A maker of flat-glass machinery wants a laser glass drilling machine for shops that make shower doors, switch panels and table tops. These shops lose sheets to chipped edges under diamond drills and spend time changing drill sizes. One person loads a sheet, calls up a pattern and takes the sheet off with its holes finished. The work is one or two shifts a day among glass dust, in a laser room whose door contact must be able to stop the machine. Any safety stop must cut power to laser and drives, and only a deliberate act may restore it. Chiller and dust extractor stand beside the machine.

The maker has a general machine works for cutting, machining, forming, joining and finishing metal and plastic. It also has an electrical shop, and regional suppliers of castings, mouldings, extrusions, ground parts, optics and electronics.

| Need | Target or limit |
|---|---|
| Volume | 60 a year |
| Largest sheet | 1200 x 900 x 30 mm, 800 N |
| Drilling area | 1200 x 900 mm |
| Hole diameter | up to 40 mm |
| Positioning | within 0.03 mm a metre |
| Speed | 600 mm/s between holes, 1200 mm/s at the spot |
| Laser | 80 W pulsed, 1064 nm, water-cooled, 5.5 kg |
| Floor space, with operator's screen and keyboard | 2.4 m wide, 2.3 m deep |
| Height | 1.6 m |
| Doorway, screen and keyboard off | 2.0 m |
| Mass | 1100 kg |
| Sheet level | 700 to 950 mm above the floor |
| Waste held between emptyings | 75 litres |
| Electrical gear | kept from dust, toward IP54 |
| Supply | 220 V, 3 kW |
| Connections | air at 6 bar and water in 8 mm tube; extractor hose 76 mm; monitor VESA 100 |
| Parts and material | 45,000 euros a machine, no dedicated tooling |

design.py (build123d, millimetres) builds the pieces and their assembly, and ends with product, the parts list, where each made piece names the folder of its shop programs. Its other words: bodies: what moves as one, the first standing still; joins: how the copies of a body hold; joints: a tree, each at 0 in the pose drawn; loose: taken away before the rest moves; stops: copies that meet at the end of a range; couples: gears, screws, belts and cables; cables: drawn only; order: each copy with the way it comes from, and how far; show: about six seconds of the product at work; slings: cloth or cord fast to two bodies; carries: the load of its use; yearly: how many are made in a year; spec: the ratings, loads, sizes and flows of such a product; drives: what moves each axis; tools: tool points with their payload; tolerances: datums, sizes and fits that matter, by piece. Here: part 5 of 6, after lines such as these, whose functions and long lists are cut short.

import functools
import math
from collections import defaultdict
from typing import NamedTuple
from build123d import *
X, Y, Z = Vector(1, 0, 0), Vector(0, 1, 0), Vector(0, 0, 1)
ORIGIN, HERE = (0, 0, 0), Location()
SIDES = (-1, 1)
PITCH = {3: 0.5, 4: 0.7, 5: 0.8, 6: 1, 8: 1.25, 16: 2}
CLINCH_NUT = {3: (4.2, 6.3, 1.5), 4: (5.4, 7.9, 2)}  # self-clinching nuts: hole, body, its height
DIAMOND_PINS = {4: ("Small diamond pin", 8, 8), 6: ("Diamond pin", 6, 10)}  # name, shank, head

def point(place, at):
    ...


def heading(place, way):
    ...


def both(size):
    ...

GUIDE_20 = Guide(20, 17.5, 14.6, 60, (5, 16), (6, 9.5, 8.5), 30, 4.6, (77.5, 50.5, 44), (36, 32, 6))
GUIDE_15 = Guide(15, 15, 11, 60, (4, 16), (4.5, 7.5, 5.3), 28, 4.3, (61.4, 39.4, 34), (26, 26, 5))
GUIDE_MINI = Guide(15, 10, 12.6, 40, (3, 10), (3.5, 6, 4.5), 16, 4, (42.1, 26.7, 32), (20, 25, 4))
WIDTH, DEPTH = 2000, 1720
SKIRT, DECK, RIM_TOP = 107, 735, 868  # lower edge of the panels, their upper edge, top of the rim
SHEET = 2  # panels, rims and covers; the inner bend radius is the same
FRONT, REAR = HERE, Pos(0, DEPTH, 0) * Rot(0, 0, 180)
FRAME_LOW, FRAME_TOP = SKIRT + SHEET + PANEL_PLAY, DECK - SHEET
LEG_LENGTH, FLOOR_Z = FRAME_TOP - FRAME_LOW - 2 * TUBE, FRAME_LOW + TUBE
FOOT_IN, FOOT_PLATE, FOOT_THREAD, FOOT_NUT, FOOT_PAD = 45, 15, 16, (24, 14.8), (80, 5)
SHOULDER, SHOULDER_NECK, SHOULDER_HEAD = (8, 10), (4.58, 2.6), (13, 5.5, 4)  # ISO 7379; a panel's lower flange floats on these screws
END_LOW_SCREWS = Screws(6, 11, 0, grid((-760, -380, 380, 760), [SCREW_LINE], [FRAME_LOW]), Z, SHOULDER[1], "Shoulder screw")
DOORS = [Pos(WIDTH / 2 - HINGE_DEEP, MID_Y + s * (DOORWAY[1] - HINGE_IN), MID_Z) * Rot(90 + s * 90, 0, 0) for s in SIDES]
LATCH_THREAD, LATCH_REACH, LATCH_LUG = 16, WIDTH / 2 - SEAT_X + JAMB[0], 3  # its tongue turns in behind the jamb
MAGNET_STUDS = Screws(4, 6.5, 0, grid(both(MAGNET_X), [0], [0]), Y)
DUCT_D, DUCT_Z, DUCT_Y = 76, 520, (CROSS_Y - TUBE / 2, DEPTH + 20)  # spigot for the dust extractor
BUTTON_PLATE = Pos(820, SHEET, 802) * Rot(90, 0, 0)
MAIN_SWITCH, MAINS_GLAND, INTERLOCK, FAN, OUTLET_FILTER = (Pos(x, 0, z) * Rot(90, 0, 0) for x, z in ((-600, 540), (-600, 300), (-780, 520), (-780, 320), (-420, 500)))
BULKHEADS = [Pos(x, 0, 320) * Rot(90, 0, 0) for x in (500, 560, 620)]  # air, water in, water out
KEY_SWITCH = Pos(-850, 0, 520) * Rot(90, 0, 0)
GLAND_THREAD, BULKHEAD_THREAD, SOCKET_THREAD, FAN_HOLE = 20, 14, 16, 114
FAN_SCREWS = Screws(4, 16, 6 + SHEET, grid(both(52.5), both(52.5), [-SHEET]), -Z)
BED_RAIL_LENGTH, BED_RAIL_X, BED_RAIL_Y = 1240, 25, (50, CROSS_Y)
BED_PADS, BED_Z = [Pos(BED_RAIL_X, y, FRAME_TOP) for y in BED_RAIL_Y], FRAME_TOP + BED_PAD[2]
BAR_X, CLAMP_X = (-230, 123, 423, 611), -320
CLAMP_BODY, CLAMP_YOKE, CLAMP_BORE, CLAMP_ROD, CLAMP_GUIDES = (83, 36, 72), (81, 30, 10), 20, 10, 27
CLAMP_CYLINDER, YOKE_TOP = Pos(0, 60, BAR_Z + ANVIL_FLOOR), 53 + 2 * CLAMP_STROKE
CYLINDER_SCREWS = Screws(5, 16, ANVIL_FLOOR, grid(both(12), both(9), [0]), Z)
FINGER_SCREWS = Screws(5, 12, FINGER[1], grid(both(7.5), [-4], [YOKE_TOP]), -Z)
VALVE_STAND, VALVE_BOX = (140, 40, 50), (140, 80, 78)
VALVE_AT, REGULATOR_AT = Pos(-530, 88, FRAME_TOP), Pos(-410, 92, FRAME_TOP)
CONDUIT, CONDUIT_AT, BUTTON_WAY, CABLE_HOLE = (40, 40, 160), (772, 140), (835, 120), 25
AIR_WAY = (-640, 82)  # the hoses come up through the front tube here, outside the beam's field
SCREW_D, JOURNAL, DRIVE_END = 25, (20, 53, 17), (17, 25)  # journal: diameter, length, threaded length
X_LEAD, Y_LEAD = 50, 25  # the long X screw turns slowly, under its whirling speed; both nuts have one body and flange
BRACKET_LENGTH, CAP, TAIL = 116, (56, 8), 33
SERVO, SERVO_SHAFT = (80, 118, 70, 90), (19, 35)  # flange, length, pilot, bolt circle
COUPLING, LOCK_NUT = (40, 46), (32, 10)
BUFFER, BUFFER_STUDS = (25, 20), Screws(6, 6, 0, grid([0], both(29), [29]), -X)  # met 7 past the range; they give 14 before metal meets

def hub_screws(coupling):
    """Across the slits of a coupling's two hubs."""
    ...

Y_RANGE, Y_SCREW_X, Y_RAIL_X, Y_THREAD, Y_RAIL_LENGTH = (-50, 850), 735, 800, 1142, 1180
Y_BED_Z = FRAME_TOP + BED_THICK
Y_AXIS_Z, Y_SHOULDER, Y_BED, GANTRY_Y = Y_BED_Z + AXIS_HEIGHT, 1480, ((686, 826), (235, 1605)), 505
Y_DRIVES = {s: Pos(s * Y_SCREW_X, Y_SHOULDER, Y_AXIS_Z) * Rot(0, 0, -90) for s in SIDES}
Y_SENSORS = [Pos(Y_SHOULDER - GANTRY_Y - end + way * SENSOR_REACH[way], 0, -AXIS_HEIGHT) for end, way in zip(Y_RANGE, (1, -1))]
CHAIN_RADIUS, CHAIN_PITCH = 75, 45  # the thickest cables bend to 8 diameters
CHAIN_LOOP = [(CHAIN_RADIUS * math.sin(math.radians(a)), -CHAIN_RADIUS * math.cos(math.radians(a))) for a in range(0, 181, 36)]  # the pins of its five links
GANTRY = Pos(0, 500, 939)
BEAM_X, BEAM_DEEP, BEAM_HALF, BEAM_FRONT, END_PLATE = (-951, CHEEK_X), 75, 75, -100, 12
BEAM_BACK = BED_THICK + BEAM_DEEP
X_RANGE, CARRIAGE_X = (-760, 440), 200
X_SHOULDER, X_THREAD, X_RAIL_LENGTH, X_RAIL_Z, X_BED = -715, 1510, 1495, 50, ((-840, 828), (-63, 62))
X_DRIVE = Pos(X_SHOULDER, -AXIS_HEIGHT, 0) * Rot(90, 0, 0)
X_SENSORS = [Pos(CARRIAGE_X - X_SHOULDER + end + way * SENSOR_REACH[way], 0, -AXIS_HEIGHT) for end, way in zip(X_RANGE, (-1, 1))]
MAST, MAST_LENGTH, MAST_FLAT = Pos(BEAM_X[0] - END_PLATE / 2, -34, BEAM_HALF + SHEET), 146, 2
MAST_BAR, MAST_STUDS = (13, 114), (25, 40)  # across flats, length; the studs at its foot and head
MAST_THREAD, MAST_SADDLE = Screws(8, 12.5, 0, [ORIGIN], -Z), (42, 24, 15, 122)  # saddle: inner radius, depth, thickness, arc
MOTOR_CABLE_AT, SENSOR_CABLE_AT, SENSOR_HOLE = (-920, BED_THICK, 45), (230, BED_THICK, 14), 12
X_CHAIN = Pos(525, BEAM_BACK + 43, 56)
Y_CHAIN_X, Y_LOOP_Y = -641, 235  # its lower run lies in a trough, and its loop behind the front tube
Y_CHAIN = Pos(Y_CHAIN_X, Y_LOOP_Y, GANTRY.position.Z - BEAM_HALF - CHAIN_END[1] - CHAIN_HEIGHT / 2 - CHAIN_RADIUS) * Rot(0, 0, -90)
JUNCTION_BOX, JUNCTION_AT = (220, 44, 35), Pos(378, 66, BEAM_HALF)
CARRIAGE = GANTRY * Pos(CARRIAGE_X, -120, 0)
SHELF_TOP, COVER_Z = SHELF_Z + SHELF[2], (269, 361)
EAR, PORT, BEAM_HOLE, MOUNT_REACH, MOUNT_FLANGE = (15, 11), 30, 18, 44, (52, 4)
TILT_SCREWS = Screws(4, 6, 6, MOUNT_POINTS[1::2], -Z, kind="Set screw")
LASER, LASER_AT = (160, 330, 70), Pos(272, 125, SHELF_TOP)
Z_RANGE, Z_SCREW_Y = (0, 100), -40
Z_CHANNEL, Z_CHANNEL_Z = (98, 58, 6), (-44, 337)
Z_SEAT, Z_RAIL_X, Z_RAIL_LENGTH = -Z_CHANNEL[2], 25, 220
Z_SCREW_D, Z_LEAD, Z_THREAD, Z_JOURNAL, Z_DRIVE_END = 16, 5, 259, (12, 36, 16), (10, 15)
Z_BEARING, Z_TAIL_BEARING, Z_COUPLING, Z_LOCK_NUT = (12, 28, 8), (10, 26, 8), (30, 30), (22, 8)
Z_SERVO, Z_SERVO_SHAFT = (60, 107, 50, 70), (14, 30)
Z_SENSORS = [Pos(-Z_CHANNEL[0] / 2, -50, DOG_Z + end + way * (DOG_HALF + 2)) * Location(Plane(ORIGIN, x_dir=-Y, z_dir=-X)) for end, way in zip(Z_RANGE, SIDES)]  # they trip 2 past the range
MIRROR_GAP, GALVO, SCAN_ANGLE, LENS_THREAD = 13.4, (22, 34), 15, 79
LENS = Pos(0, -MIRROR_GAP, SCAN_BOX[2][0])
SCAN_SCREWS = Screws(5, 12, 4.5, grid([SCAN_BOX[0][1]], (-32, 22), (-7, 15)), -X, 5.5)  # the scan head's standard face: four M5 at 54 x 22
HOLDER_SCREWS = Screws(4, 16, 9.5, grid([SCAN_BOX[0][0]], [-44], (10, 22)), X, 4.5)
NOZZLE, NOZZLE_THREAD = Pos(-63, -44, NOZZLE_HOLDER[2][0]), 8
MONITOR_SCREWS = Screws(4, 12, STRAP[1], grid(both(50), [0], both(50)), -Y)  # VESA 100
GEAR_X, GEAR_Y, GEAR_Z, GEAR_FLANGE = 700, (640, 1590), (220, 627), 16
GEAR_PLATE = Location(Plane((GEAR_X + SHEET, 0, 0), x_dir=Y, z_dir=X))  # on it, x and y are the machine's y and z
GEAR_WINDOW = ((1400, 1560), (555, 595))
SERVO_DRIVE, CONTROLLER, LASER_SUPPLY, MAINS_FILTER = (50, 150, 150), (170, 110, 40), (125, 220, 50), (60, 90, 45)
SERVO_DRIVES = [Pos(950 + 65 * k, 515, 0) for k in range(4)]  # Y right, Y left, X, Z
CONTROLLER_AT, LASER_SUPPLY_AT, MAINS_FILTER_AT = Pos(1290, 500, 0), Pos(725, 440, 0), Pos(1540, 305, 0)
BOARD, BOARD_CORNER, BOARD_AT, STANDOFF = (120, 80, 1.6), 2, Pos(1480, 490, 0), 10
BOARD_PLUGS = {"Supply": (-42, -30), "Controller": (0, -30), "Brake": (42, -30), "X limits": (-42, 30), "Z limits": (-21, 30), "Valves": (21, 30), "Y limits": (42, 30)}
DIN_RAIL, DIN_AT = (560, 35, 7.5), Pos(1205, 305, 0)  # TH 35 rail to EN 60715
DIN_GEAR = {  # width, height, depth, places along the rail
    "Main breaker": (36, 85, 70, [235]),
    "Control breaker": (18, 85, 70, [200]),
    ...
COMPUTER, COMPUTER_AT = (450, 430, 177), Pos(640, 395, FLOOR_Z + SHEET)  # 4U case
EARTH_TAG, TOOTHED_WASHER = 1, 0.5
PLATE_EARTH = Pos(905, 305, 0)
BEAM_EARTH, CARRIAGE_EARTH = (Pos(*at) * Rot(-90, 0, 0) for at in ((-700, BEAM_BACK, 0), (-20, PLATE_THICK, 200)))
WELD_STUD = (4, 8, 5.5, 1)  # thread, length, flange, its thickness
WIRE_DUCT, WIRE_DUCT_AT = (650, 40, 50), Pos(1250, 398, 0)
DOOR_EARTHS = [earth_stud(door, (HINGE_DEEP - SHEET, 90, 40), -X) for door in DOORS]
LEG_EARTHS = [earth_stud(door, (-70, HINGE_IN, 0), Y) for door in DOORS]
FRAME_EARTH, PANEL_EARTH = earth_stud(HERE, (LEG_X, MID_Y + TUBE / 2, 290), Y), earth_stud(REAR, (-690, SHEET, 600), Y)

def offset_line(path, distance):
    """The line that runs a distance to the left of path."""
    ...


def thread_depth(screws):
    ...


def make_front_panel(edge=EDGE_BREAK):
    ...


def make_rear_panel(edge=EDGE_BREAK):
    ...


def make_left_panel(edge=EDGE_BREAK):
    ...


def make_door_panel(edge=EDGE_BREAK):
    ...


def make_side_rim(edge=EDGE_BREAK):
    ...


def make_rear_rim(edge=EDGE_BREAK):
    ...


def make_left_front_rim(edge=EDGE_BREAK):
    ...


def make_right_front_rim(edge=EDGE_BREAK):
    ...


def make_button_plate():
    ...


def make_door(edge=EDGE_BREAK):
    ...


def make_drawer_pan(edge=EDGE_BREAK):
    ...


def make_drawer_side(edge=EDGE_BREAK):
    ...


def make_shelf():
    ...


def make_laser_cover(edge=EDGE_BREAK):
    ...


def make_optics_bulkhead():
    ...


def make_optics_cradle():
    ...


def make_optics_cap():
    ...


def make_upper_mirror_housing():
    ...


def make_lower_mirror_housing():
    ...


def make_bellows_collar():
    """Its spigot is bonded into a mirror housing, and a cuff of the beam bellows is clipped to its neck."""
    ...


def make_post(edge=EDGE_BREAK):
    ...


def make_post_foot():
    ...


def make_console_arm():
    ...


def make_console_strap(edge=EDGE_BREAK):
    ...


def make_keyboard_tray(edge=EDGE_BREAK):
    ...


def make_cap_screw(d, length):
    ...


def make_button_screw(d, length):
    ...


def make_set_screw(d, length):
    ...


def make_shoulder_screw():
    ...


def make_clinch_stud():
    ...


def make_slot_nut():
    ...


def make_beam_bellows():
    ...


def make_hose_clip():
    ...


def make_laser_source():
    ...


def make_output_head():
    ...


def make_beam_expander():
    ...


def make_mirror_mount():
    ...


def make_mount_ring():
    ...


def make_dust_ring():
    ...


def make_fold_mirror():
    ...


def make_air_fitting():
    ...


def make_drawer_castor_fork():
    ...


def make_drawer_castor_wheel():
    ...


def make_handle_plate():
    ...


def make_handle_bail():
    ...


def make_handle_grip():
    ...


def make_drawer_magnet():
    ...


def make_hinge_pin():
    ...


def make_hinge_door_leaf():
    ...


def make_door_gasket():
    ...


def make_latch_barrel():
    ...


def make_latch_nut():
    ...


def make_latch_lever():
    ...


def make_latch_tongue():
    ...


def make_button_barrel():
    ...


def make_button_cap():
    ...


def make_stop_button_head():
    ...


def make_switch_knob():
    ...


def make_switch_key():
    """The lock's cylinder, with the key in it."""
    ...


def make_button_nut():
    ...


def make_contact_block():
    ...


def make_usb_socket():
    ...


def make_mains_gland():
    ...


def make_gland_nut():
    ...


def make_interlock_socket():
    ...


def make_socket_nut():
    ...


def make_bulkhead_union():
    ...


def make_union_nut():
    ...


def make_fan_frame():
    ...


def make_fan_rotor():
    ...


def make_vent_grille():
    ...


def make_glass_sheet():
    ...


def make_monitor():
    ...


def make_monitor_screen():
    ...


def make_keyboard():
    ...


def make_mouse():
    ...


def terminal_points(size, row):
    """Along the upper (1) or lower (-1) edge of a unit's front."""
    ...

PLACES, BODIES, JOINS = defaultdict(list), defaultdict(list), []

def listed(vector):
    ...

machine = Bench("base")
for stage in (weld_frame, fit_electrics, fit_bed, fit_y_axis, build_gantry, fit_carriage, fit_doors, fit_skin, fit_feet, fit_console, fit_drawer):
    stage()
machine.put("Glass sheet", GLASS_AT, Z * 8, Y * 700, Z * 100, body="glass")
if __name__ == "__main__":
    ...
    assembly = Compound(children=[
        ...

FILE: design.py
        *[at * make_air_fitting() for at in PLACES["Air fitting"]],  # Air fitting
        *[at * make_lower_mirror_housing() for at in PLACES["Lower mirror housing"]],  # Lower mirror housing
        *[at * make_mount_ring() for at in PLACES["Mount ring"]],  # Mount ring
        *[at * make_mirror_mount() for at in PLACES["Mirror mount"]],  # Mirror mount
        *[at * make_fold_mirror() for at in PLACES["Fold mirror"]],  # Fold mirror
        *[at * make_bellows_collar() for at in PLACES["Bellows collar"]],  # Bellows collar
        *[at * make_shelf() for at in PLACES["Shelf"]],  # Shelf
        *[at * make_optics_bulkhead() for at in PLACES["Optics bulkhead"]],  # Optics bulkhead
        *[at * make_optics_cradle() for at in PLACES["Optics cradle"]],  # Optics cradle
        *[at * make_dust_ring() for at in PLACES["Dust ring"]],  # Dust ring
        *[at * make_output_head() for at in PLACES["Output head"]],  # Output head
        *[at * make_beam_expander() for at in PLACES["Beam expander"]],  # Beam expander
        *[at * make_optics_cap() for at in PLACES["Optics cap"]],  # Optics cap
        *[at * make_laser_source() for at in PLACES["Laser source"]],  # Laser source
        *[at * make_beam_bellows() for at in PLACES["Beam bellows"]],  # Beam bellows
        *[at * make_hose_clip() for at in PLACES["Hose clip"]],  # Hose clip
        *[at * make_upper_mirror_housing() for at in PLACES["Upper mirror housing"]],  # Upper mirror housing
        *[at * make_laser_cover() for at in PLACES["Laser cover"]],  # Laser cover
        *[at * make_door() for at in PLACES["Door"]],  # Door
        *[at * make_hinge_door_leaf() for at in PLACES["Hinge door leaf"]],  # Hinge door leaf
        *[at * make_door_gasket() for at in PLACES["Door gasket"]],  # Door gasket
        *[at * make_latch_barrel() for at in PLACES["Latch barrel"]],  # Latch barrel
        *[at * make_latch_lever() for at in PLACES["Latch lever"]],  # Latch lever
        *[at * make_latch_nut() for at in PLACES["Latch nut"]],  # Latch nut
        *[at * make_latch_tongue() for at in PLACES["Latch tongue"]],  # Latch tongue
        *[at * make_hinge_pin() for at in PLACES["Hinge pin"]],  # Hinge pin
        *[at * make_rear_panel() for at in PLACES["Rear panel"]],  # Rear panel
        *[at * make_button_barrel() for at in PLACES["Switch barrel"]],  # Switch barrel
        *[at * make_switch_knob() for at in PLACES["Switch knob"]],  # Switch knob
        *[at * make_button_nut() for at in PLACES["Switch nut"]],  # Switch nut
        *[at * make_contact_block() for at in PLACES["Switch contacts"]],  # Switch contacts
        *[at * make_button_barrel() for at in PLACES["Key switch barrel"]],  # Key switch barrel
        *[at * make_switch_key() for at in PLACES["Key switch lock"]],  # Key switch lock
        *[at * make_button_nut() for at in PLACES["Key switch nut"]],  # Key switch nut
        *[at * make_contact_block() for at in PLACES["Key switch contacts"]],  # Key switch contacts
        *[at * make_mains_gland() for at in PLACES["Mains gland"]],  # Mains gland
        *[at * make_gland_nut() for at in PLACES["Gland nut"]],  # Gland nut
        *[at * make_interlock_socket() for at in PLACES["Interlock socket"]],  # Interlock socket
        *[at * make_socket_nut() for at in PLACES["Socket nut"]],  # Socket nut
        *[at * make_bulkhead_union() for at in PLACES["Bulkhead union"]],  # Bulkhead union
        *[at * make_union_nut() for at in PLACES["Union nut"]],  # Union nut
        *[at * make_fan_frame() for at in PLACES["Fan frame"]],  # Fan frame
        *[at * make_fan_rotor() for at in PLACES["Fan rotor"]],  # Fan rotor
        *[at * make_vent_grille() for at in PLACES["Vent grille"]],  # Vent grille
        *[at * make_door_panel() for at in PLACES["Door panel"]],  # Door panel
        *[at * make_left_panel() for at in PLACES["Left panel"]],  # Left panel
        *[at * make_front_panel() for at in PLACES["Front panel"]],  # Front panel
        *[at * make_right_front_rim() for at in PLACES["Right front rim"]],  # Right front rim
        *[at * make_clinch_stud() for at in PLACES["Stud"]],  # Stud
        *[at * make_button_plate() for at in PLACES["Button plate"]],  # Button plate
        *[at * make_button_barrel() for at in PLACES["Stop button barrel"]],  # Stop button barrel
        *[at * make_stop_button_head() for at in PLACES["Stop button head"]],  # Stop button head
        *[at * make_button_nut() for at in PLACES["Stop button nut"]],  # Stop button nut
        *[at * make_contact_block() for at in PLACES["Stop button contacts"]],  # Stop button contacts
        *[at * make_button_barrel() for at in PLACES["Button barrel"]],  # Button barrel
        *[at * make_button_cap() for at in PLACES["Red button"]],  # Red button
        *[at * make_button_nut() for at in PLACES["Button nut"]],  # Button nut
        *[at * make_contact_block() for at in PLACES["Button contacts"]],  # Button contacts
        *[at * make_usb_socket() for at in PLACES["USB socket"]],  # USB socket
        *[at * make_side_rim() for at in PLACES["Side rim"]],  # Side rim
        *[at * make_rear_rim() for at in PLACES["Rear rim"]],  # Rear rim
        *[at * make_left_front_rim() for at in PLACES["Left front rim"]],  # Left front rim
        *[at * make_post() for at in PLACES["Post"]],  # Post
        *[at * make_post_foot() for at in PLACES["Post foot"]],  # Post foot
        *[at * make_slot_nut() for at in PLACES["Slot nut"]],  # Slot nut
        *[at * make_console_arm() for at in PLACES["Console arm"]],  # Console arm
        *[at * make_console_strap() for at in PLACES["Console strap"]],  # Console strap
        *[at * make_keyboard_tray() for at in PLACES["Keyboard tray"]],  # Keyboard tray
        *[at * make_monitor() for at in PLACES["Monitor"]],  # Monitor
        *[at * make_monitor_screen() for at in PLACES["Monitor screen"]],  # Monitor screen
        *[at * make_keyboard() for at in PLACES["Keyboard"]],  # Keyboard
        *[at * make_mouse() for at in PLACES["Mouse"]],  # Mouse
        *[at * make_drawer_magnet() for at in PLACES["Drawer magnet"]],  # Drawer magnet
        *[at * make_drawer_pan() for at in PLACES["Drawer pan"]],  # Drawer pan
        *[at * make_drawer_side() for at in PLACES["Drawer side"]],  # Drawer side
        *[at * make_drawer_castor_fork() for at in PLACES["Drawer castor fork"]],  # Drawer castor fork
        *[at * make_drawer_castor_wheel() for at in PLACES["Drawer castor wheel"]],  # Drawer castor wheel
        *[at * make_handle_plate() for at in PLACES["Handle plate"]],  # Handle plate
        *[at * make_handle_bail() for at in PLACES["Handle bail"]],  # Handle bail
        *[at * make_handle_grip() for at in PLACES["Handle grip"]],  # Handle grip
        *[at * make_glass_sheet() for at in PLACES["Glass sheet"]],  # Glass sheet
        *[at * make_button_screw(4, 8) for at in PLACES["Button screw M4x8"]],  # Button screw M4x8
        *[at * make_button_screw(4, 8) for at in PLACES["Button screw M4x8, thread lock"]],  # Button screw M4x8, thread lock
        *[at * make_button_screw(5, 10) for at in PLACES["Button screw M5x10"]],  # Button screw M5x10
        *[at * make_button_screw(5, 10) for at in PLACES["Button screw M5x10, thread lock"]],  # Button screw M5x10, thread lock
        *[at * make_button_screw(5, 16) for at in PLACES["Button screw M5x16"]],  # Button screw M5x16
        *[at * make_button_screw(6, 20) for at in PLACES["Button screw M6x20, thread lock"]],  # Button screw M6x20, thread lock
        *[at * make_cap_screw(3, 6) for at in PLACES["Cap screw M3x6"]],  # Cap screw M3x6
        *[at * make_cap_screw(3, 10) for at in PLACES["Cap screw M3x10"]],  # Cap screw M3x10
        *[at * make_cap_screw(3, 12) for at in PLACES["Cap screw M3x12"]],  # Cap screw M3x12
        *[at * make_cap_screw(3, 30) for at in PLACES["Cap screw M3x30"]],  # Cap screw M3x30
        *[at * make_cap_screw(4, 10) for at in PLACES["Cap screw M4x10"]],  # Cap screw M4x10
        *[at * make_cap_screw(4, 12) for at in PLACES["Cap screw M4x12"]],  # Cap screw M4x12
        *[at * make_cap_screw(4, 12) for at in PLACES["Cap screw M4x12, thread lock"]],  # Cap screw M4x12, thread lock
        *[at * make_cap_screw(4, 16) for at in PLACES["Cap screw M4x16"]],  # Cap screw M4x16
        *[at * make_cap_screw(4, 16) for at in PLACES["Cap screw M4x16, thread lock"]],  # Cap screw M4x16, thread lock
        *[at * make_cap_screw(4, 25) for at in PLACES["Cap screw M4x25"]],  # Cap screw M4x25
        *[at * make_cap_screw(4, 40) for at in PLACES["Cap screw M4x40"]],  # Cap screw M4x40
        *[at * make_cap_screw(5, 12) for at in PLACES["Cap screw M5x12"]],  # Cap screw M5x12
        *[at * make_cap_screw(5, 16) for at in PLACES["Cap screw M5x16"]],  # Cap screw M5x16
        *[at * make_cap_screw(5, 16) for at in PLACES["Cap screw M5x16, thread lock"]],  # Cap screw M5x16, thread lock
        *[at * make_cap_screw(5, 20) for at in PLACES["Cap screw M5x20"]],  # Cap screw M5x20
        *[at * make_cap_screw(5, 20) for at in PLACES["Cap screw M5x20, thread lock"]],  # Cap screw M5x20, thread lock
        *[at * make_cap_screw(5, 25) for at in PLACES["Cap screw M5x25"]],  # Cap screw M5x25
        *[at * make_cap_screw(5, 40) for at in PLACES["Cap screw M5x40"]],  # Cap screw M5x40
        *[at * make_cap_screw(6, 12) for at in PLACES["Cap screw M6x12"]],  # Cap screw M6x12
        *[at * make_cap_screw(6, 20) for at in PLACES["Cap screw M6x20"]],  # Cap screw M6x20
        *[at * make_cap_screw(6, 25) for at in PLACES["Cap screw M6x25"]],  # Cap screw M6x25
        *[at * make_cap_screw(6, 45) for at in PLACES["Cap screw M6x45"]],  # Cap screw M6x45
        *[at * make_cap_screw(8, 16) for at in PLACES["Cap screw M8x16"]],  # Cap screw M8x16
        *[at * make_cap_screw(8, 25) for at in PLACES["Cap screw M8x25"]],  # Cap screw M8x25
        *[at * make_cap_screw(8, 45) for at in PLACES["Cap screw M8x45"]],  # Cap screw M8x45
        *[at * make_set_screw(4, 6) for at in PLACES["Set screw M4x6"]],  # Set screw M4x6
        *[at * make_shoulder_screw() for at in PLACES["Shoulder screw"]],  # Shoulder screw
    ])

# ---------------------------------------------------------------- Product

STEEL, SHEET_STEEL, ALLOY, ACETAL = "mild steel S235", "steel DC01", "aluminium 6061-T6", "acetal (POM)"
GREY, BLUE, NAVY, LIGHT, BLACK = "#4a4845 paint", "#1f4570 paint", "#183659 paint", "#c9c9c7 paint", "black paint"
SILVER, BLACK_PLASTIC = "#c4c5c6 paint", "black plastic"


def made(material, finish, names):
    return {name: {"folder": name.lower().replace(" ", "_"), "material": material, "finish": finish} for name in names.split(", ")}


def part(name, material="steel", finish="steel", grams=None, threads=(), **more):
    return name, {"material": material, "finish": finish, **({"grams": grams} if grams else {}), **({"threads": list(threads)} if threads else {}), **more}


def bought(title, *parts):
    return {name: {"bought": title, **entry} for name, entry in parts}


def thread(male, d, start, end, pitch=None):
    return {"male": male, "d": d, "pitch": pitch or PITCH[d], "from": listed(start), "to": listed(end)}


def taps(screws, depth):
    return [thread(False, screws.d, at, end) for at, end in zip(screws.points, screws.back(-depth))]


def guide_unit(axis, size, guide, length, grams_a_mm, block_grams, rating):
    rail_part = part(f"{axis} rail", grams=round(grams_a_mm * length))
    block_part = part(f"{axis} rail block", grams=block_grams, threads=taps(guide.block_screws(0, 0), guide.taps[2]))
    return bought(f"profile rail and carriage {size}, standard, {length} long, {rating} kN", rail_part, block_part)


def screw_unit(axis, d, lead, length, journal, rating):
    end = thread(True, journal[0], (-journal[1], 0, 0), (journal[2] - journal[1], 0, 0), 1)
    return bought(f"ball screw and preloaded nut {d} x {lead}, ground, class C3, thread {length} long, {rating} kN", part(f"{axis} ball screw", threads=[end]), part(f"{axis} ball nut"))


def bearing_unit(name, title):
    return bought(title, part(f"{name} inner ring"), part(f"{name} outer ring"))


def switch_unit(title, name, *actuators):
    barrel = part(f"{name} barrel", "zinc", "chrome", 20, [thread(True, 22, (0, 0, -14), ORIGIN, 1)])
    nut = part(f"{name} nut", "PA6", BLACK_PLASTIC, threads=[thread(False, 22, (0, 0, -SHEET - 5), (0, 0, -SHEET), 1)])
    return bought(title, barrel, nut, part(f"{name} contacts", "PA6", BLACK_PLASTIC, 30), *(part(actuator, "PC", f"{colour} plastic") for actuator, colour in actuators))


def panel_nut(name, d, height, pitch, material="brass", finish="nickel"):
    return part(name, material, finish, threads=[thread(False, d, (0, 0, -SHEET - height), (0, 0, -SHEET), pitch)])


def gear(name, title, grams, finish="#d8d8d4 plastic"):
    return bought(title, part(name, "PC", finish, grams))


PIECES = {
    **made(STEEL, GREY, "Side tube, Rear low tube, Tunnel tube, Front low tube, Leg, Right top tube, Left top tube, Front tube, Cross tube, Rear tube"),
    **made(STEEL, GREY, "Corner plate, Foot plate, Door jamb, Door sill, Dust duct, Conduit, Valve stand, Right rail bed, Left rail bed, Bed pad, Plate bar, Drawer stop"),
    **made(SHEET_STEEL, GREY, "Right floor, Left floor, Tunnel roof, Rear deck, Y chain tray"),
    **made(SHEET_STEEL, BLACK, "Hopper front, Hopper back, Hopper slope, Hopper ledge"),  # matt and heat-resistant: the hopper takes the spent beam
    **made(SHEET_STEEL, GREY, "Front panel, Rear panel, Left panel, Door panel, Door, Drawer pan, Drawer side"),
    **made(STEEL, BLUE, "Side rim, Rear rim, Left front rim, Right front rim"),
    **made(SHEET_STEEL, NAVY, "Button plate, Bellows hood"),
    **made("galvanised steel DX51D", "zinc steel", "Electrical plate, Chain hanger"),
    **made("FR4", "green plastic", "Interface board"),
    **made(ALLOY, "aluminium", "Bar foot, Support bar, Clamp anvil, Motor bracket, Bearing cap, Tail support, Nut housing, Gantry foot"),
    **made(ACETAL, "white plastic", "Bar facing, Edge stop, Guard pad"),
    **made("free-cutting steel 11SMnPb30", "blackened steel", "Bearing spacer, Z bearing spacer, Mast"),
    **made(STEEL, LIGHT, "Beam, X rail bed, Right cheek, Left cheek, Beam cap, Beam end plate, Keyboard tray"),
    **made("structural steel S355", LIGHT, "Console strap"),
    **made(SHEET_STEEL, LIGHT, "X chain tray, Beam strip, Bellows guide, Laser cover"),
    **made(SHEET_STEEL, BLACK, "Motor cover"),
    **made(ACETAL, BLACK_PLASTIC, "Strip clamp"),
    **made(STEEL, "#55565a paint", "Clamp finger"),
    **made("stainless steel 304", "steel", "Cheek shim"),
    **made(ACETAL, "#3c3d40 plastic", "Mast saddle"),
    **made(ALLOY, "aluminium", "Saddle, Carriage plate, Window plate, Shelf, Optics bulkhead, Optics cradle, Optics cap, Bellows collar"),
    **made(ALLOY, "#55565a aluminium", "Upper mirror housing, Lower mirror housing"),

    **made(ALLOY, "aluminium", "Z channel, Z motor bracket, Z bearing cap, Z tail support, Z carriage, Z cover, Slide plate, Head adapter, Nozzle holder, Lens guard"),
    **made(ALLOY, "aluminium", "Post foot, Console arm"),
    **made("aluminium 6063-T6", "aluminium", "Post"),
    **{name: {"bought": f"{standard} {name.split()[2].strip(',')}"} for name in sorted(PLACES) for kind, standard in (("Cap screw", "ISO4762"), ("Button screw", "ISO7380"), ("Set screw", "ISO4026")) if name.startswith(kind)},
    "Dowel": {"bought": "ISO2338 6x16"},
    "Small dowel": {"bought": "ISO2338 4x16"},
    **{name: {"bought": f"diamond locating pin {d} x {shank_length + head}, hardened, shank p6, head g6", "material": "steel", "finish": "steel"} for d, (name, shank_length, head) in DIAMOND_PINS.items()},
    "Mount ring": {"bought": "ORING 30x2"},
    **bought("shoulder screw 8 x 10, M6, ISO 7379, 12.9", part("Shoulder screw", "alloy steel 12.9", "blackened steel", 11.1, [thread(True, 6, -Z * SHOULDER_NECK[1], -Z * END_LOW_SCREWS.length)])),
    **bought("brass spacer sleeve for M4, 7 x 10", part("Stop sleeve", "brass", "brass")),
    "Stud": {"bought": "STUD M4x10"},
    "Stud nut": {"bought": "ISO4032 M4"},
    "Mast nut": {"bought": "ISO4032 M8"},
    "Foot nut": {"bought": "ISO4032 M16"},
    **{f"Mast {end} stud": {"bought": f"ROD M8x{length}"} for end, length in zip(("foot", "head"), MAST_STUDS)},
    **{f"Clinch nut M{d}": {"bought": f"CLINCH M{d}"} for d in CLINCH_NUT},
    **bought("weld stud M4 x 8, ISO 13918 PT, steel 4.8, copper plated", part("Weld stud", STEEL, "copper", threads=[thread(True, WELD_STUD[0], Z * 2, Z * WELD_STUD[1])])),
    **bought("brass standoff M3 x 10, male and female", part("Standoff", "brass", "brass", threads=[thread(True, 3, (0, 0, -6), ORIGIN), thread(False, 3, (0, 0, STANDOFF), (0, 0, 4))])),
    **bought("thumb screw M4 x 20, knurled head 16", part("Thumb screw", threads=[thread(True, 4, ORIGIN, (0, 0, 20))])),
    **bought("double T-slot nut for profile, slot 8, 2 x M6, steel", part("Slot nut", threads=[thread(False, 6, (-2.2, 0, z), (-8.7, 0, z)) for z in both(14)])),
    # Motion
    **guide_unit("X", 20, GUIDE_20, X_RAIL_LENGTH, 2.21, 300, 17.8),
    **guide_unit("Y", 20, GUIDE_20, Y_RAIL_LENGTH, 2.21, 300, 17.8),
    **guide_unit("Z", "miniature 15", GUIDE_MINI, Z_RAIL_LENGTH, 1.06, 59, 4.61),
    **guide_unit("Bed", 15, GUIDE_15, BED_RAIL_LENGTH, 1.45, 180, 11.4),
    **screw_unit("X", SCREW_D, X_LEAD, X_THREAD, JOURNAL, 9.6),
    **screw_unit("Y", SCREW_D, Y_LEAD, Y_THREAD, JOURNAL, 16.6),
    **screw_unit("Z", Z_SCREW_D, Z_LEAD, Z_THREAD, Z_JOURNAL, 13.5),
    **bearing_unit("Fixed bearing", "angular contact ball bearing 7004 AC, 20 x 42 x 12, sealed, matched pair"),
    **bearing_unit("Z fixed bearing", "angular contact ball bearing 7001 AC, 12 x 28 x 8, sealed, matched pair"),
    **{f"{name} {ring} ring": {"bought": f"BEARING {size}"} for name, size in (("Tail bearing", 6004), ("Z tail bearing", 6000)) for ring in ("inner", "outer")},
    **bought("shaft circlip DIN 471 20 x 1.2, groove 19 x 1.3", part("Circlip", "spring steel", "blackened steel")),
    **bought("shaft circlip DIN 471 10 x 1, groove 9.6 x 1.1", part("Z circlip", "spring steel", "blackened steel")),
    **bought("slotted bearing lock nut M20x1, self-locking", part("Lock nut", threads=[thread(False, JOURNAL[0], ORIGIN, Z * LOCK_NUT[1], 1)])),
    **bought("slotted bearing lock nut M12x1, self-locking", part("Z lock nut", threads=[thread(False, Z_JOURNAL[0], ORIGIN, Z * Z_LOCK_NUT[1], 1)])),
    **bought("backlash-free jaw coupling 40 x 46 with clamping hubs, 17 and 19, 17 N m", part("Coupling", "aluminium", "aluminium", threads=taps(hub_screws(COUPLING), 12))),
    **bought("backlash-free jaw coupling 30 x 30 with clamping hubs, 10 and 14, 7.5 N m", part("Z coupling", "aluminium", "aluminium", threads=taps(hub_screws(Z_COUPLING), 8))),
    **bought("AC servo motor 750 W, 220 V, 2.4 N m, 3000 rpm, flange 80, with 23-bit absolute encoder", part("Servo", finish=BLACK, grams=2200), part("Servo shaft", grams=210)),
    **bought(
        "AC servo motor 400 W, 220 V, 1.3 N m, 3000 rpm, flange 60, with 23-bit absolute encoder and 24 V brake 1.3 N m",
        part("Z servo", finish=SILVER, grams=1350),
        part("Z encoder", "PC", BLACK_PLASTIC, 90),
        part("Z servo shaft", grams=110),
    ),
    **bought("cellular polyurethane buffer 25 x 20 with stud M6 x 6, 15 J", part("Buffer", "rubber", "black rubber", 12, [thread(True, BUFFER_STUDS.d, -Z * BUFFER_STUDS.length, ORIGIN)])),
    **bought("inductive limit sensor 24 V, PNP, NC, 4 mm on all metals, with plug", part("Limit sensor", "PBT", "#e07a1f plastic", 8)),
    **bought("pleated bellows way cover, three-sided, with stiffeners and hook-and-loop ends", *(part(f"{side} {end} bellows", "fabric", "black fabric") for side in ("Right", "Left") for end in ("front", "rear"))),
    **bought("pleated bellows way cover, flat, with stiffeners and hook-and-loop ends", *(part(f"{side} X bellows", "fabric", "black fabric") for side in ("Left", "Right"))),
    **bought("drag chain 25 x 60 with shelves, pitch 45, R 75, 24 links, ends with strain relief", part("Y drag chain", "PA6", BLACK_PLASTIC), part("Y chain end", "PA6", BLACK_PLASTIC)),
    **bought("drag chain 25 x 60 with shelves, pitch 45, R 75, 23 links, ends with strain relief", part("X drag chain", "PA6", BLACK_PLASTIC), part("X chain end", "PA6", BLACK_PLASTIC)),
    # Laser and optics
    **bought("pulsed fibre laser 80 W, 48 V, water-cooled, with isolated output head", part("Laser source", "aluminium", "aluminium", 5500), part("Output head", "aluminium", "black aluminium", 400, [thread(False, 22, ORIGIN, Y * 7, 0.75)])),
    **bought("beam expander 1.3 x, 1064 nm, M22x0.75", part("Beam expander", "aluminium", "black aluminium", 90, [thread(True, 22, ORIGIN, Y * 6, 0.75)])),
    **bought(
        "45 degree mirror mount with push-pull flange and 25 mm dielectric mirror",
        part("Mirror mount", "aluminium", "black aluminium", threads=[thread(False, TILT_SCREWS.d, *(Vector(x, y, MOUNT_REACH + z) for z in (0, MOUNT_FLANGE[1]))) for x, y, _ in TILT_SCREWS.points]),
        part("Fold mirror", "glass", "chrome"),
    ),
    **bought("round beam bellows 25 x 42 with cuffs for 30, flame-retardant coated fabric", part("Beam bellows", "fabric", "black fabric")),
    **bought("worm-drive hose clip 25 to 40, band 9, DIN 3017", part("Hose clip", "stainless steel 304")),
    **bought("self-adhesive ring of open-cell filter foam 32 x 18 x 6", part("Dust ring", "foam", "black rubber")),
    **bought(
        "galvanometer scan head, 10 mm aperture, +-15 V, two motors with optical position encoders",
        part("Scan head", "aluminium", SILVER, threads=[*taps(SCAN_SCREWS, 9), *taps(HOLDER_SCREWS, 8), thread(False, LENS_THREAD, LENS.position, LENS.position + Z * 9, 1)]),
        part("Scan head lid", "aluminium", SILVER),
        part("Scanner driver", "FR4", "green plastic", 110),
        part("Scanner plug", "ABS", BLACK_PLASTIC),
        part("Galvanometer", grams=95),
        part("First scan mirror", "glass", "chrome"),
        part("Second scan mirror", "glass", "chrome"),
    ),
    **bought("f-theta field lens f = 100, working distance 115, 1064 nm, M79x1", part("Field lens", "aluminium", BLACK, threads=[thread(True, LENS_THREAD, ORIGIN, Z * 8, 1)]), part("Lens glass", "glass", "clear")),
    **bought(
        "jointed air nozzle hose 1/4 inch, M8 nipple",
        part("Nozzle nipple", ACETAL, "#e2702a plastic", threads=[thread(True, NOZZLE_THREAD, ORIGIN, Z * 8)]),
        part("Nozzle hose", ACETAL, "#1d3fa0 plastic"),
        part("Nozzle tip", ACETAL, "#e2702a plastic"),
    ),
    **bought("push-in fitting M5 for 6 mm tube", part("Air fitting", "brass", "nickel", threads=[thread(True, 5, (0, 0, -4), ORIGIN)])),
    # Cabinet
    **bought("levelling foot M16, base 80 with pad, 20 kN", part("Levelling foot", finish="zinc steel", threads=[thread(True, FOOT_THREAD, Z * 38, Z * 135)]), part("Foot pad", "PA6", "#e08a45 plastic")),
    **bought("heavy swivel castor, wheel 75, 400 kg", part("Castor fork", finish=BLACK), part("Castor wheel", "PA6", BLACK_PLASTIC)),
    **bought("swivel castor, wheel 63, 60 kg", part("Drawer castor fork", finish=BLACK), part("Drawer castor wheel", "PA6", BLACK_PLASTIC)),
    **bought("sprung folding chest handle 100", part("Handle plate", "stainless steel 304"), part("Handle bail", "stainless steel 304"), part("Handle grip", "PVC", BLACK_PLASTIC)),
    **bought("concealed weld-on cabinet hinge with removable pin", part("Hinge frame leaf", finish=GREY), part("Hinge door leaf", finish=GREY), part("Hinge pin")),
    **bought("self-adhesive hollow D seal 10 x 11, EPDM sponge, 30 N a metre", part("Door gasket", "foam", "black rubber")),
    **bought("rubber-faced pot magnet 22 x 6 with stud M4, 35 N", part("Drawer magnet", finish="black rubber", grams=11, threads=[thread(True, MAGNET_STUDS.d, -Z * MAGNET_STUDS.length, ORIGIN)])),
    **bought(
        "quarter-turn cabinet latch with flat lever and key lock, M16",
        part("Latch barrel", "zinc", "chrome", threads=[thread(True, LATCH_THREAD, Z * -20, ORIGIN, 1)]),
        panel_nut("Latch nut", LATCH_THREAD, 4, 1, "steel", "zinc steel"),
        part("Latch lever", "zinc", "chrome"),
        part("Latch tongue", finish="zinc steel"),
    ),
    **switch_unit("mushroom emergency stop button 22 mm, head 40, twist release, two NC contacts, 24 V", "Stop button", ("Stop button head", "#d8372a")),
    **switch_unit("flush push button 22 mm, chrome bezel, one NO contact and an LED, 24 V", "Button", ("Red button", "#a82a2a")),
    **switch_unit("main switch, 2 poles and earth terminal, 230 V 25 A, 22 mm hole", "Switch", ("Switch knob", "#d8372a")),
    **switch_unit("key switch 22 mm, two NO contacts, 24 V; the key comes out only when off", "Key switch", ("Key switch lock", "#b9b9b7")),
    **bought("USB panel socket, snap-in", part("USB socket", "PA6", BLACK_PLASTIC)),
    **bought("cable gland M20x1.5 with strain relief and nut", part("Mains gland", "PA6", BLACK_PLASTIC, threads=[thread(True, GLAND_THREAD, Z * -10, ORIGIN, 1.5)]), panel_nut("Gland nut", GLAND_THREAD, 5, 1.5, "PA6", BLACK_PLASTIC)),
    **bought(
        "sealed M12 socket with nut, 8 contacts, 30 V 2 A, for a 16 hole",
        part("Interlock socket", "brass", "nickel", 21, [thread(True, SOCKET_THREAD, Z * -15, ORIGIN, 1.5)]),
        panel_nut("Socket nut", SOCKET_THREAD, 3, 1.5),
    ),
    **bought("push-in bulkhead union M14x1 for 8 mm tube", part("Bulkhead union", "brass", "nickel", threads=[thread(True, BULKHEAD_THREAD, Z * -22, ORIGIN, 1)]), panel_nut("Union nut", BULKHEAD_THREAD, 4, 1)),
    **bought("axial fan 120 x 120 x 25, 24 V 4 W, tapped M4", part("Fan frame", "PBT", BLACK_PLASTIC, threads=taps(FAN_SCREWS, 25)), part("Fan rotor", "PBT", BLACK_PLASTIC)),
    **bought("vent grille 120 with filter mat", part("Vent grille", "ABS", BLACK_PLASTIC)),
    **bought("valve box with a 5/2 and a 2/2 solenoid air valve, 24 V 2.5 W", part("Valve box", "aluminium", "#2f4a32 paint", 420), part("Valve box lid", "aluminium", "#2f4a32 paint")),
    **bought("air filter and pressure regulator G1/4 with push-in ports for 8 mm tube, 8 bar, on a foot", part("Air regulator", "zinc", BLACK, 380)),
    **bought(
        "guided air cylinder with ball bushings, bore 20, stroke 35, double-acting",
        part("Clamp cylinder", "aluminium", "#55565a aluminium", threads=taps(CYLINDER_SCREWS, 10)),
        part("Clamp rod", threads=taps(FINGER_SCREWS, CLAMP_YOKE[2] - 1)),
    ),
    **bought("self-adhesive silicone rubber pad 30 x 12 x 2", part("Clamp pad", "rubber", "black rubber")),
    **bought("die-cast terminal junction box 220 x 44 x 35", part("Junction box", "aluminium", "#3c3d40 paint", 380)),
    **bought("float glass sheet 1000 x 600 x 5", part("Glass sheet", "glass", "clear", prop=True)),
    **bought("19 inch LCD monitor 230 V 20 W, VESA 100", part("Monitor", "ABS", "#2c2c30 plastic", 2400, taps(MONITOR_SCREWS, 11)), part("Monitor screen", "glass", "#34343a plastic")),
    **bought("compact USB keyboard", part("Keyboard", "ABS", "#b9b9b7 plastic", 520)),
    **bought("USB mouse", part("Mouse", "ABS", BLACK_PLASTIC, 85)),
    # Switchgear
    **gear("Servo drive", "AC servo drive 220 V, 5.5 A, 16.9 A peak, with safe torque off and dynamic brake", 1100, BLACK_PLASTIC),
    **gear("Motion controller", "scan and 4-axis motion controller, 24 V, XY2-100", 600),
    **gear("Laser supply", "enclosed power supply 230 V to 48 V, 600 W", 1300, "aluminium"),
    **gear("Mains filter", "mains filter 250 V 20 A", 350, "aluminium"),
    **gear("Main breaker", "circuit breaker, 2 poles, C16, 230 V", 230),
    **gear("Control breaker", "circuit breaker, 1 pole, C6, 230 V", 115),
    **gear("Contactor", "contactor 25 A with mirror and auxiliary contact, coil 24 V", 380),
    **gear("Safety relay", "two-channel safety relay 24 V with monitored manual reset and feedback loop, eight safety contacts and a signal contact", 340, "#e3c21c plastic"),
    **gear("Control supply", "DIN rail power supply 230 V to 24 V, 120 W", 600, "aluminium"),
    **gear("Scanner supply", "DIN rail power supply 230 V to +-15 V, 150 W", 750, "aluminium"),
    **gear("Terminal row", "DIN rail terminals, 20 ways with earth terminals", 260),
    **gear("Wire duct", "slotted wiring duct 40 x 50", None, "grey plastic"),
    **bought("earth ring terminal M4 for 2.5 mm2", part("Earth tag", "copper", "tin")),
    **bought("toothed lock washer DIN 6798 A 4.3", part("Toothed washer", "spring steel", "zinc steel")),
    **bought("rubber grommet strip for 2 mm sheet", part("Window trim", "rubber", "black rubber")),
    **bought("cable entry grommet with slit foam, for a cut-out of 104 x 190", part("Cable entry", "rubber", "black rubber")),
    **bought("cable bush, grommet 100 long for a 25 hole", part("Frame cable bush", "PA6", BLACK_PLASTIC)),
    **bought("cable bush, grommet 75 long for a 25 hole", part("Motor cable bush", "PA6", BLACK_PLASTIC)),
    **bought("cable bush, grommet 90 long for a 12 hole", part("Sensor cable bush", "PA6", BLACK_PLASTIC)),
    **bought("mounting rail TH 35 x 7.5, EN 60715", part("DIN rail", finish="zinc steel")),
    **bought("industrial computer 4U, 230 V 300 W", part("Computer", finish=BLACK, grams=13000)),
}
for name, d, start, end in (
    ("Corner plate", FOOT_THREAD, -Z * FOOT_PLATE / 2, Z * FOOT_PLATE / 2),
    ("Foot plate", FOOT_THREAD, -Z * FOOT_PLATE / 2, Z * FOOT_PLATE / 2),
    ("Beam end plate", MAST_THREAD.d, MAST.position, MAST.position - Z * thread_depth(MAST_THREAD)),
    ("Mast saddle", MAST_THREAD.d, -Z * MAST_FLAT, Z * MAST_SADDLE[1]),
):
    PIECES[name]["threads"] = [thread(False, d, start, end)]

# Supply rails, and what hangs on them
#   220 V, 16 A: gland, main switch, main breaker, filter.
#     Earth: from the switch's earth terminal to the rear panel and the terminal row; from there to plate, frame, beam and carriage; from the frame to both doors.
#     The seats of the panels' upper screws are masked from the paint, which bonds every panel and rim to the frame.
#     Through two contactors in series and the terminal row: four servo drives (5.5 A, 16.9 A peak) and the laser supply.
#     Through the control breaker (6 A): control supply, scanner supply, computer and, from the computer's outlet, the monitor.
#   Servo drives 1 to 4: right Y, left Y, X and Z servo, each by one screened cable with three 0.75 mm2 power cores, earth and its encoder pair; Z's carries the brake pair too.
#   48 V, 12.5 A, from the laser supply: the laser source, with its gate signal from the controller.
#   +-15 V, 5 A, from the scanner supply: through the controller to the scan head's driver, galvanometers and encoders, with the XY2-100 signal.
#   24 V, 5 A, from the control supply: controller, safety relay, fan and, through the relay, the interface board.
#     The board switches the Z brake (0.3 A) and the two air valves (0.1 A each), and reads the six limit sensors; a broken lead reads as tripped.
#     The stop button, the key switch and, on the interlock socket, the outside box's stop button, the laser room's door and the chiller open both channels of the safety relay.
#     It drops both contactors, each drive's two safe-torque-off inputs, the laser's interlock and the board's supply, which sets the brake; it tells the controller.
#     It closes again only when reset, in the box outside the laser room's door, is pressed and let go, and only if both contactors' mirror contacts have closed.
#     The first red button's LED, fed through the second contactor, warns that the laser has power.
#     The fan blows in through its filter, so that air leaves by every seam and dust stays out.
#     That box shares the interlock socket: four contacts for the relay's two channels, two for reset, two for start.
#     Start and the two push buttons go to the controller's inputs; keyboard, mouse and USB sockets to the computer.
#   Air, 6 bar, in 8 mm tube: union, regulator (2 bar), valve box, then clamp cylinder and nozzle. Cooling water: union, laser source, union.
#   No hose or cable crosses the beam's field: those to the valve box run along the floor of the left bay, under the hopper.

CORD, WIRE, EARTH, WATER = "black rubber", "grey plastic", "#9ab526 plastic", "#d5dde2 plastic"
BEND_RATIO, SERVO_CABLE, LAYER = 3.3, 10, 6.5
CABLE_LANES = {"X servo": -25, "X limits": -17, "Beam earth": -13, "Carriage earth": -9.5, "Scanner": -4, "Z limits": 2, "Z servo": 9.5, "Interlock": 17, "Laser": 24}
HOSE_LANES = {"Air": -12, "Water in": 8, "Water out": 20}  # across the chains: cables lie outside the shelf, hoses inside it
LANES = {name: (across, layer) for lanes, layer in ((CABLE_LANES, LAYER), (HOSE_LANES, -LAYER)) for name, across in lanes.items()}
WINDOW_LANE, WINDOW_Z_MID = GEAR_WINDOW[0][0] + 13, sum(GEAR_WINDOW[1]) / 2


def on(body, *points, frame=HERE, radius=0):
    return [(body, point(frame, tuple(at)), radius) for at in points]


def cable(d, finish, *legs):
    """A run of straight stretches, bent to 3.3 diameters, or to the radius given, at its corners."""
    run = [corner for leg in legs for corner in leg]
    steps = [b[1] - a[1] for a, b in zip(run, run[1:])]
    through = [(run[0][0], run[0][1], steps[0])]
    for k, (body, at, radius) in enumerate(run[1:-1]):
        before, after = steps[k : k + 2]
        room = min(before.length / (2 if k else 1), after.length / (2 if k + 2 < len(steps) else 1))
        reach = min((radius or BEND_RATIO * d) * math.tan(math.radians(before.get_angle(after)) / 2), room)
        through += [(body, at - before.normalized() * reach, before), (body, at + after.normalized() * reach, after)]
    through.append((run[-1][0], run[-1][1], steps[-1]))
    apart = [b for a, b in zip([None, *through], through) if not a or (b[1] - a[1]).length > 0.5]
    return {"d": d, "finish": finish, "through": [[body, listed(at), listed(way.normalized())] for body, at, way in apart]}


GEAR = {name + f" {k + 1}" * (len(size[3]) > 1): (size, DIN_AT * Pos(x, 0, 0)) for name, size in DIN_GEAR.items() for k, x in enumerate(size[3])}
GEAR |= {f"Drive {k + 1}": (SERVO_DRIVE, at) for k, at in enumerate(SERVO_DRIVES)}
GEAR |= {"Controller": (CONTROLLER, CONTROLLER_AT), "Laser supply": (LASER_SUPPLY, LASER_SUPPLY_AT), "Filter": (MAINS_FILTER, MAINS_FILTER_AT)}


def terminal(name, row, k=0):
    if name == "Board":
        return point(GEAR_PLATE * BOARD_AT, (*BOARD_PLUGS[row], STANDOFF + BOARD[2]))
    size, at = GEAR[name]
    return point(GEAR_PLATE * at, terminal_points(size, row)[k]) - X * 4


def ducted(lane, start, end):
    """A multicore lead from terminal to terminal, by way of the duct."""
    deep, level = GEAR_X + 10 + 6 * (lane // 6), WIRE_DUCT_AT.position.Y - 14 + 5.6 * (lane % 6)
    halves = []
    for at in (terminal(*start), terminal(*end)):
        front, entry = max(at.X + 26, GEAR_X + 70), max(at.Y, WIRE_DUCT_AT.position.X - WIRE_DUCT[0] / 2 + 8)
        halves.append([at, (front, at.Y, at.Z), (front, entry, level), (deep, entry, level)])
    return cable(5, WIRE, on("base", *halves[0], *halves[1][::-1]))


def from_window(lane, start, front, x):
    """From a terminal through the plate's window, and on to x under the rear deck."""
    at, y = terminal(*start), WINDOW_LANE + 11 * lane
    return on("base", at, (front, at.Y, at.Z), (front, y, WINDOW_Z_MID), (x, y, WINDOW_Z_MID))


def lane_x(lane):
    return Y_CHAIN_X + LANES[lane][0]


def to_lane(lane, slot, start, front):
    return lane, from_window(slot, start, front, lane_x(lane))


def chain_loop(frame, lane, fixed, moving):
    across, layer = LANES[lane]
    pins = offset_line([(-CHAIN_PITCH, -CHAIN_RADIUS), *CHAIN_LOOP, (-CHAIN_PITCH, CHAIN_RADIUS)], -layer)[1:-1]
    return [corner for x, z in pins for corner in on(moving if z > 0 else fixed, (x, across, z), frame=frame, radius=CHAIN_RADIUS + layer)]


def y_chain(lane, feed):
    """Up through the deck, over the cross tube, down into the trough and round the Y chain, to a point behind the beam."""
    (across, layer), x = LANES[lane], lane_x(lane)
    low, high, over = *(Y_CHAIN.position.Z + s * (CHAIN_RADIUS + layer) for s in SIDES), DECK + 18 - layer
    riser = on("base", (x, feed[-1][1].Y, over), (x, DUCT_Y[0] - 50, over), (x, DUCT_Y[0] - 230, low))
    return feed + riser + chain_loop(Y_CHAIN, lane, "base", "gantry") + on("gantry", (x, point(GANTRY * X_CHAIN, (0, across, 0)).Y, high))


def both_chains(lane, feed, end_x):
    """On from the Y chain, along the beam's tray and round the X chain, to end_x on the carriage."""
    (across, layer), frame = LANES[lane], GANTRY * X_CHAIN
    low, high = (point(frame, (0, across, s * (CHAIN_RADIUS + layer))) for s in SIDES)
    riser = on("gantry", (lane_x(lane), low.Y, low.Z))
    return y_chain(lane, feed) + riser + chain_loop(frame, lane, "gantry", "carriage") + on("carriage", (CARRIAGE_X + end_x, high.Y, high.Z))


def to_carriage(lane, feed, end_x, y, *onward):
    """As both_chains, then level to y on the carriage, and on."""
    run = both_chains(lane, feed, end_x)
    level = run[-1][1].Z - CARRIAGE.position.Z
    return run + on("carriage", (end_x, y, level), *((x, y, level) for x in onward), frame=CARRIAGE)


def to_laser(lane, feed, end_x, y, x, z):
    return to_carriage(lane, feed, end_x, y, x) + on("carriage", (x, y, SHELF_TOP + z), (x, LASER_AT.position.Y + LASER[1] / 2 + 18, SHELF_TOP + z), frame=CARRIAGE)


def from_union(k, x, y):
    at = point(REAR * BULKHEADS[k], (0, 0, -18))
    return on("base", at, (at.X, at.Y - 70, at.Z), (x, y, at.Z))


def in_air_way(x, y, *levels):
    """Through the bush in the front tube, off its middle."""
    return on("base", *((AIR_WAY[0] + x, AIR_WAY[1] + y, z) for z in levels))


def y_motor(lane, drive, front, side):
    x, socket = side * (Y_SCREW_X - 135), Y_SHOULDER + BRACKET_LENGTH + SERVO[1] - 29
    feed = from_window(lane, (drive, 1), front, x)
    return cable(SERVO_CABLE, CORD, feed, on("base", (x, feed[-1][1].Y, Y_AXIS_Z), (x, socket, Y_AXIS_Z), (side * (Y_SCREW_X - SERVO[0] / 2 - 14), socket, Y_AXIS_Z)))


def from_button(x, k):
    """From a switch behind the button plate, level to a point above the hole in the frame."""
    at = point(BUTTON_PLATE, (x, -14, -50))
    way = Vector(*BUTTON_WAY, at.Z) + Vector(5.5 * (k % 3 - 1), 6 * (k // 3) - 3, 0)
    return on("base", at, (at.X, 72 + 5 * k, at.Z), way)


def to_gear(feed, level, end):
    top, at = feed[-1][1], terminal(*end)
    return feed + on("base", (top.X, top.Y, level), (top.X, at.Y, level), (top.X, at.Y, at.Z), at)


def to_computer(feed, x, level):
    top, face = feed[-1][1], COMPUTER_AT.position.Y - COMPUTER[1] / 2
    return feed + on("base", (top.X, top.Y, 590), (x, face - 35, level + 90), (x, face - 35, level), (x, face, level))


def to_conduit(x, y):
    return on("base", (CONDUIT_AT[0] + x, CONDUIT_AT[1] + y, FRAME_TOP + CONDUIT[2] + 40))


PANEL_WIRES = [
    (("Main breaker", -1, 1), ("Filter", 1, 0)),
    (("Filter", 1, 1), ("Contactor 1", 1, 1)),
    (("Contactor 1", -1, 0), ("Contactor 2", 1, 1)),
    (("Filter", 1, 2), ("Control breaker", 1)),
    (("Contactor 2", -1, 0), ("Terminal row", 1, 6)),
    *((("Terminal row", 1, way), (f"Drive {k + 1}", -1, 0)) for k, way in enumerate((2, 0, 3, 4))),
    (("Terminal row", 1, 1), ("Laser supply", -1, 6)),
    (("Control breaker", -1), ("Control supply", -1, 1)),
    (("Control breaker", -1), ("Scanner supply", -1, 2)),
    (("Control supply", 1, 0), ("Controller", -1, 0)),
    (("Control supply", 1, 1), ("Safety relay", -1)),
    *((("Safety relay", -1, 1), (f"Contactor {k}", 1, 0)) for k in (1, 2)),  # coil and mirror contact
    *((("Safety relay", -1, 1), (f"Drive {k + 1}", -1, 1)) for k in range(4)),  # safe torque off
    (("Safety relay", -1), ("Controller", -1, 9)),
    (("Safety relay", -1), ("Board", "Supply")),
    (("Scanner supply", 1, 0), ("Controller", -1, 1)),
    *((("Controller", -1, 2 + k), (f"Drive {k + 1}", -1, 2)) for k in range(4)),
    (("Controller", -1, 8), ("Board", "Controller")),
    (("Controller", -1, 6), ("Laser supply", -1, 4)),
    (("Board", "Brake"), ("Drive 4", -1, 1)),
]
SWITCH_AT, KEY_AT, GLAND_AT, SOCKET_AT, FAN_AT = (point(REAR * at, (0, 0, depth)) for at, depth in ((MAIN_SWITCH, -50), (KEY_SWITCH, -50), (MAINS_GLAND, 0), (INTERLOCK, -15), (FAN, -27)))
SWITCH_EARTH = SWITCH_AT + Vector(5, 0, -14)
TAG_BARREL = TOOTHED_WASHER + 2.6
EARTH_AT, BOND_AT = (point(at, (0, 20, TAG_BARREL)) for at in (GEAR_PLATE * PLATE_EARTH, CARRIAGE_EARTH))
COMPUTER_BACK = COMPUTER_AT.position.Y + COMPUTER[1] / 2
X_SENSOR_AT, Y_SENSOR_AT = ([point(frame * at, (0, 0, 2.5)) for at in sensors] for frame, sensors in ((X_DRIVE, X_SENSORS), (Y_DRIVES[1], Y_SENSORS)))
Z_SENSOR_AT = [at.position.Z for at in Z_SENSORS]
BAY_LEVEL, VALVE_END, BEHIND_BEAM = FLOOR_Z + SHEET + 5, VALVE_AT.position.X - VALVE_BOX[0] / 2, BEAM_BACK + 6
CLAMP_PORTS = [Pos(CLAMP_X, BED_RAIL_Y[0], BED_Z) * CLAMP_CYLINDER * Pos(x, -CLAMP_BODY[1] / 2, z) for x, z in ((-26, 17), (-14, 58))]
BUTTON_ENDS = [("Controller", 1, 0), ("Controller", 1, 1)]  # laser off, stop


def from_x_sensor(k):
    at, (x, _, z), way = X_SENSOR_AT[k], SENSOR_CABLE_AT, SIDES[k]
    x, top, end = x + way * 1.8, BEAM_HALF + 12 + 10 * k, JUNCTION_AT * Pos(-JUNCTION_BOX[0] / 2, 0, 0)
    points = [at - X * way * 14, (at.X - way * 50, -9, z), (x, -9, z), (x, BEHIND_BEAM, z), (x, BEHIND_BEAM, top), (x, end.position.Y, top), (end.position.X, end.position.Y, top)]
    return cable(3.5, CORD, on("gantry", *points, frame=GANTRY))


def from_stud(body, at, drop):
    """From an earth tag, straight down."""
    return on(body, *((0, 20 + y, WELD_STUD[3] + TAG_BARREL) for y in (0, drop)), frame=at)


def door_strap(k, body):
    """A loop that is long enough for the open door."""
    leg, door = from_stud("base", LEG_EARTHS[k], 90), from_stud(body, DOOR_EARTHS[k], 90)
    return cable(3, EARTH, leg, on("base", leg[-1][1] + heading(DOORS[k], Y) * 60), door[::-1])


def at_front(end, x):
    """From x, straight into a terminal."""
    at = terminal(*end)
    return on("base", (x, at.Y, at.Z), at)


def behind_gear(start, x, level):
    """From the switchgear forward to the computer's back."""
    at = terminal(*start)
    return cable(5, CORD, on("base", at, (x, at.Y, at.Z), (x, at.Y - 60, level), (x, COMPUTER_BACK + 70, level), (x - 30, COMPUTER_BACK + 30, level), (x - 30, COMPUTER_BACK, level)))


CABLES = [
    # Mains
    cable(10, CORD, on("base", (GLAND_AT.X, DEPTH + 260, 5), (GLAND_AT.X, DEPTH + 90, 5), GLAND_AT + Y * 90, GLAND_AT - Y * 125, SWITCH_AT - Y * 75 - Z * 14, SWITCH_AT - Z * 14)),
    cable(7, CORD, from_window(11, ("Main breaker", 1, 1), 840, SWITCH_AT.X), on("base", SWITCH_AT - Y * 50 + Z * 14, SWITCH_AT + Z * 14)),
    cable(3, EARTH, on("base", EARTH_AT, EARTH_AT + Z * 22, (775, EARTH_AT.Y, EARTH_AT.Z + 22), terminal("Terminal row", -1) + X * 32, terminal("Terminal row", -1))),
    cable(3, EARTH, on("base", SWITCH_EARTH, SWITCH_EARTH - Y * 30 + X * 25), from_window(10.5, ("Terminal row", -1, 2), 862, SWITCH_EARTH.X + 25)[::-1]),
    cable(3, EARTH, on("base", SWITCH_EARTH, SWITCH_EARTH - Y * 30 + X * 45), on("base", (run := from_stud("base", PANEL_EARTH, 25))[-1][1] - Y * 60), run[::-1]),
    cable(3, EARTH, (run := from_stud("base", FRAME_EARTH, 25)), on("base", run[-1][1] + Y * 60), at_front(("Terminal row", -1, 3), 800)),
    door_strap(0, "front door"),
    door_strap(1, "rear door"),
    *(ducted(lane, *ends) for lane, ends in enumerate(PANEL_WIRES)),
    behind_gear(("Control breaker", -1), 835, 235),
    behind_gear(("Controller", -1, 7), 868, 370),
    cable(5, WIRE, on("base", FAN_AT + Vector(56, 0, 40), FAN_AT + Vector(56, -90, 40)), at_front(("Control supply", 1, 0), 850)),
    cable(5, CORD, on("base", SOCKET_AT, SOCKET_AT - Y * 90, (865, 1560, 455), (865, 1380, 455)), at_front(("Safety relay", 1), 865)),
    cable(3.5, CORD, on("base", SOCKET_AT + Z * 5, SOCKET_AT + Z * 5 - Y * 90, (800, 1560, 546)), at_front(("Controller", 1, 2), 800)),  # start, from outside the laser room
    cable(5, CORD, on("base", KEY_AT - Z * 14 + X * 5, KEY_AT - Z * 14 + X * 5 - Y * 70, (872, 1540, 470), (872, 1380, 470)), at_front(("Safety relay", 1), 872)),
    # Y axis
    y_motor(9, "Drive 1", 920, 1),
    y_motor(7.2, "Drive 2", 910, -1),
    cable(3.5, CORD, on("base", Y_SENSOR_AT[0] + Y * 14, Y_SENSOR_AT[1] - Y * 14)),
    cable(
        3.5,
        CORD,
        from_window(10, ("Board", "Y limits"), 750, 640),
        on("base", (640, WINDOW_LANE + 110, DECK + 6), (640, 1645, DECK + 6), (783, 1645, DECK + 6), (783, 1612, Y_BED_Z + 2.5)),  # in under the rear hood
        on("base", (783, 1508, Y_BED_Z + 2.5), (783, 1478, Y_BED_Z + 2), (Y_SCREW_X, 1455, Y_BED_Z + 2), Y_SENSOR_AT[1] + Y * 14),
    ),
    # Gantry
    cable(
        SERVO_CABLE,
        CORD,
        (run := y_chain(*to_lane("X servo", 0, ("Drive 3", 1), 900)))[:-1],
        on("gantry", (lane_x("X servo"), 660, run[-1][1].Z)),
        on("gantry", *((x, y, GANTRY.position.Z + MOTOR_CABLE_AT[2]) for x, y in ((lane_x("X servo"), 660), (MOTOR_CABLE_AT[0], 660), (MOTOR_CABLE_AT[0], 470)))),
    ),
    cable(
        4.5,
        CORD,
        (run := y_chain(*to_lane("X limits", 1, ("Board", "X limits"), 745))),
        on("gantry", *((x, y, BEAM_HALF + 6) for x, y in ((lane_x("X limits"), run[-1][1].Y - GANTRY.position.Y), (-600, 78), (JUNCTION_AT.position.X - JUNCTION_BOX[0] / 2, 78))), frame=GANTRY),
    ),
    cable(3, EARTH, (run := y_chain(*to_lane("Beam earth", 1.4, ("Terminal row", -1, 4), 850))), on("gantry", run[-1][1] + Z * 25), on("gantry", (0, 50, TAG_BARREL), (0, 20, TAG_BARREL), frame=GANTRY * BEAM_EARTH)),
    from_x_sensor(0),
    from_x_sensor(1),
    # Carriage
    cable(3, EARTH, to_carriage(*to_lane("Carriage earth", 1.8, ("Terminal row", -1, 1), 855), BOND_AT.X, BOND_AT.Y), on("carriage", BOND_AT, frame=CARRIAGE)),
    cable(
        SERVO_CABLE,
        CORD,
        to_carriage(*to_lane("Z servo", 4, ("Drive 4", 1), 890), -72, 48),
        on("carriage", (-72, 48, 290), (-37, 30, 352), (-37, Z_SCREW_Y, 352), (-37, Z_SCREW_Y, Z_CHANNEL_Z[1] + Z_SERVO[1] - 44), frame=CARRIAGE),
    ),
    cable(3.5, CORD, to_carriage(*to_lane("Z limits", 3.2, ("Board", "Z limits"), 745), -55, 30), on("carriage", (-55, 30, 292), (-55, -12, 292), (-55, -12, Z_SENSOR_AT[1]), (-55, -36, Z_SENSOR_AT[1]), frame=CARRIAGE)),
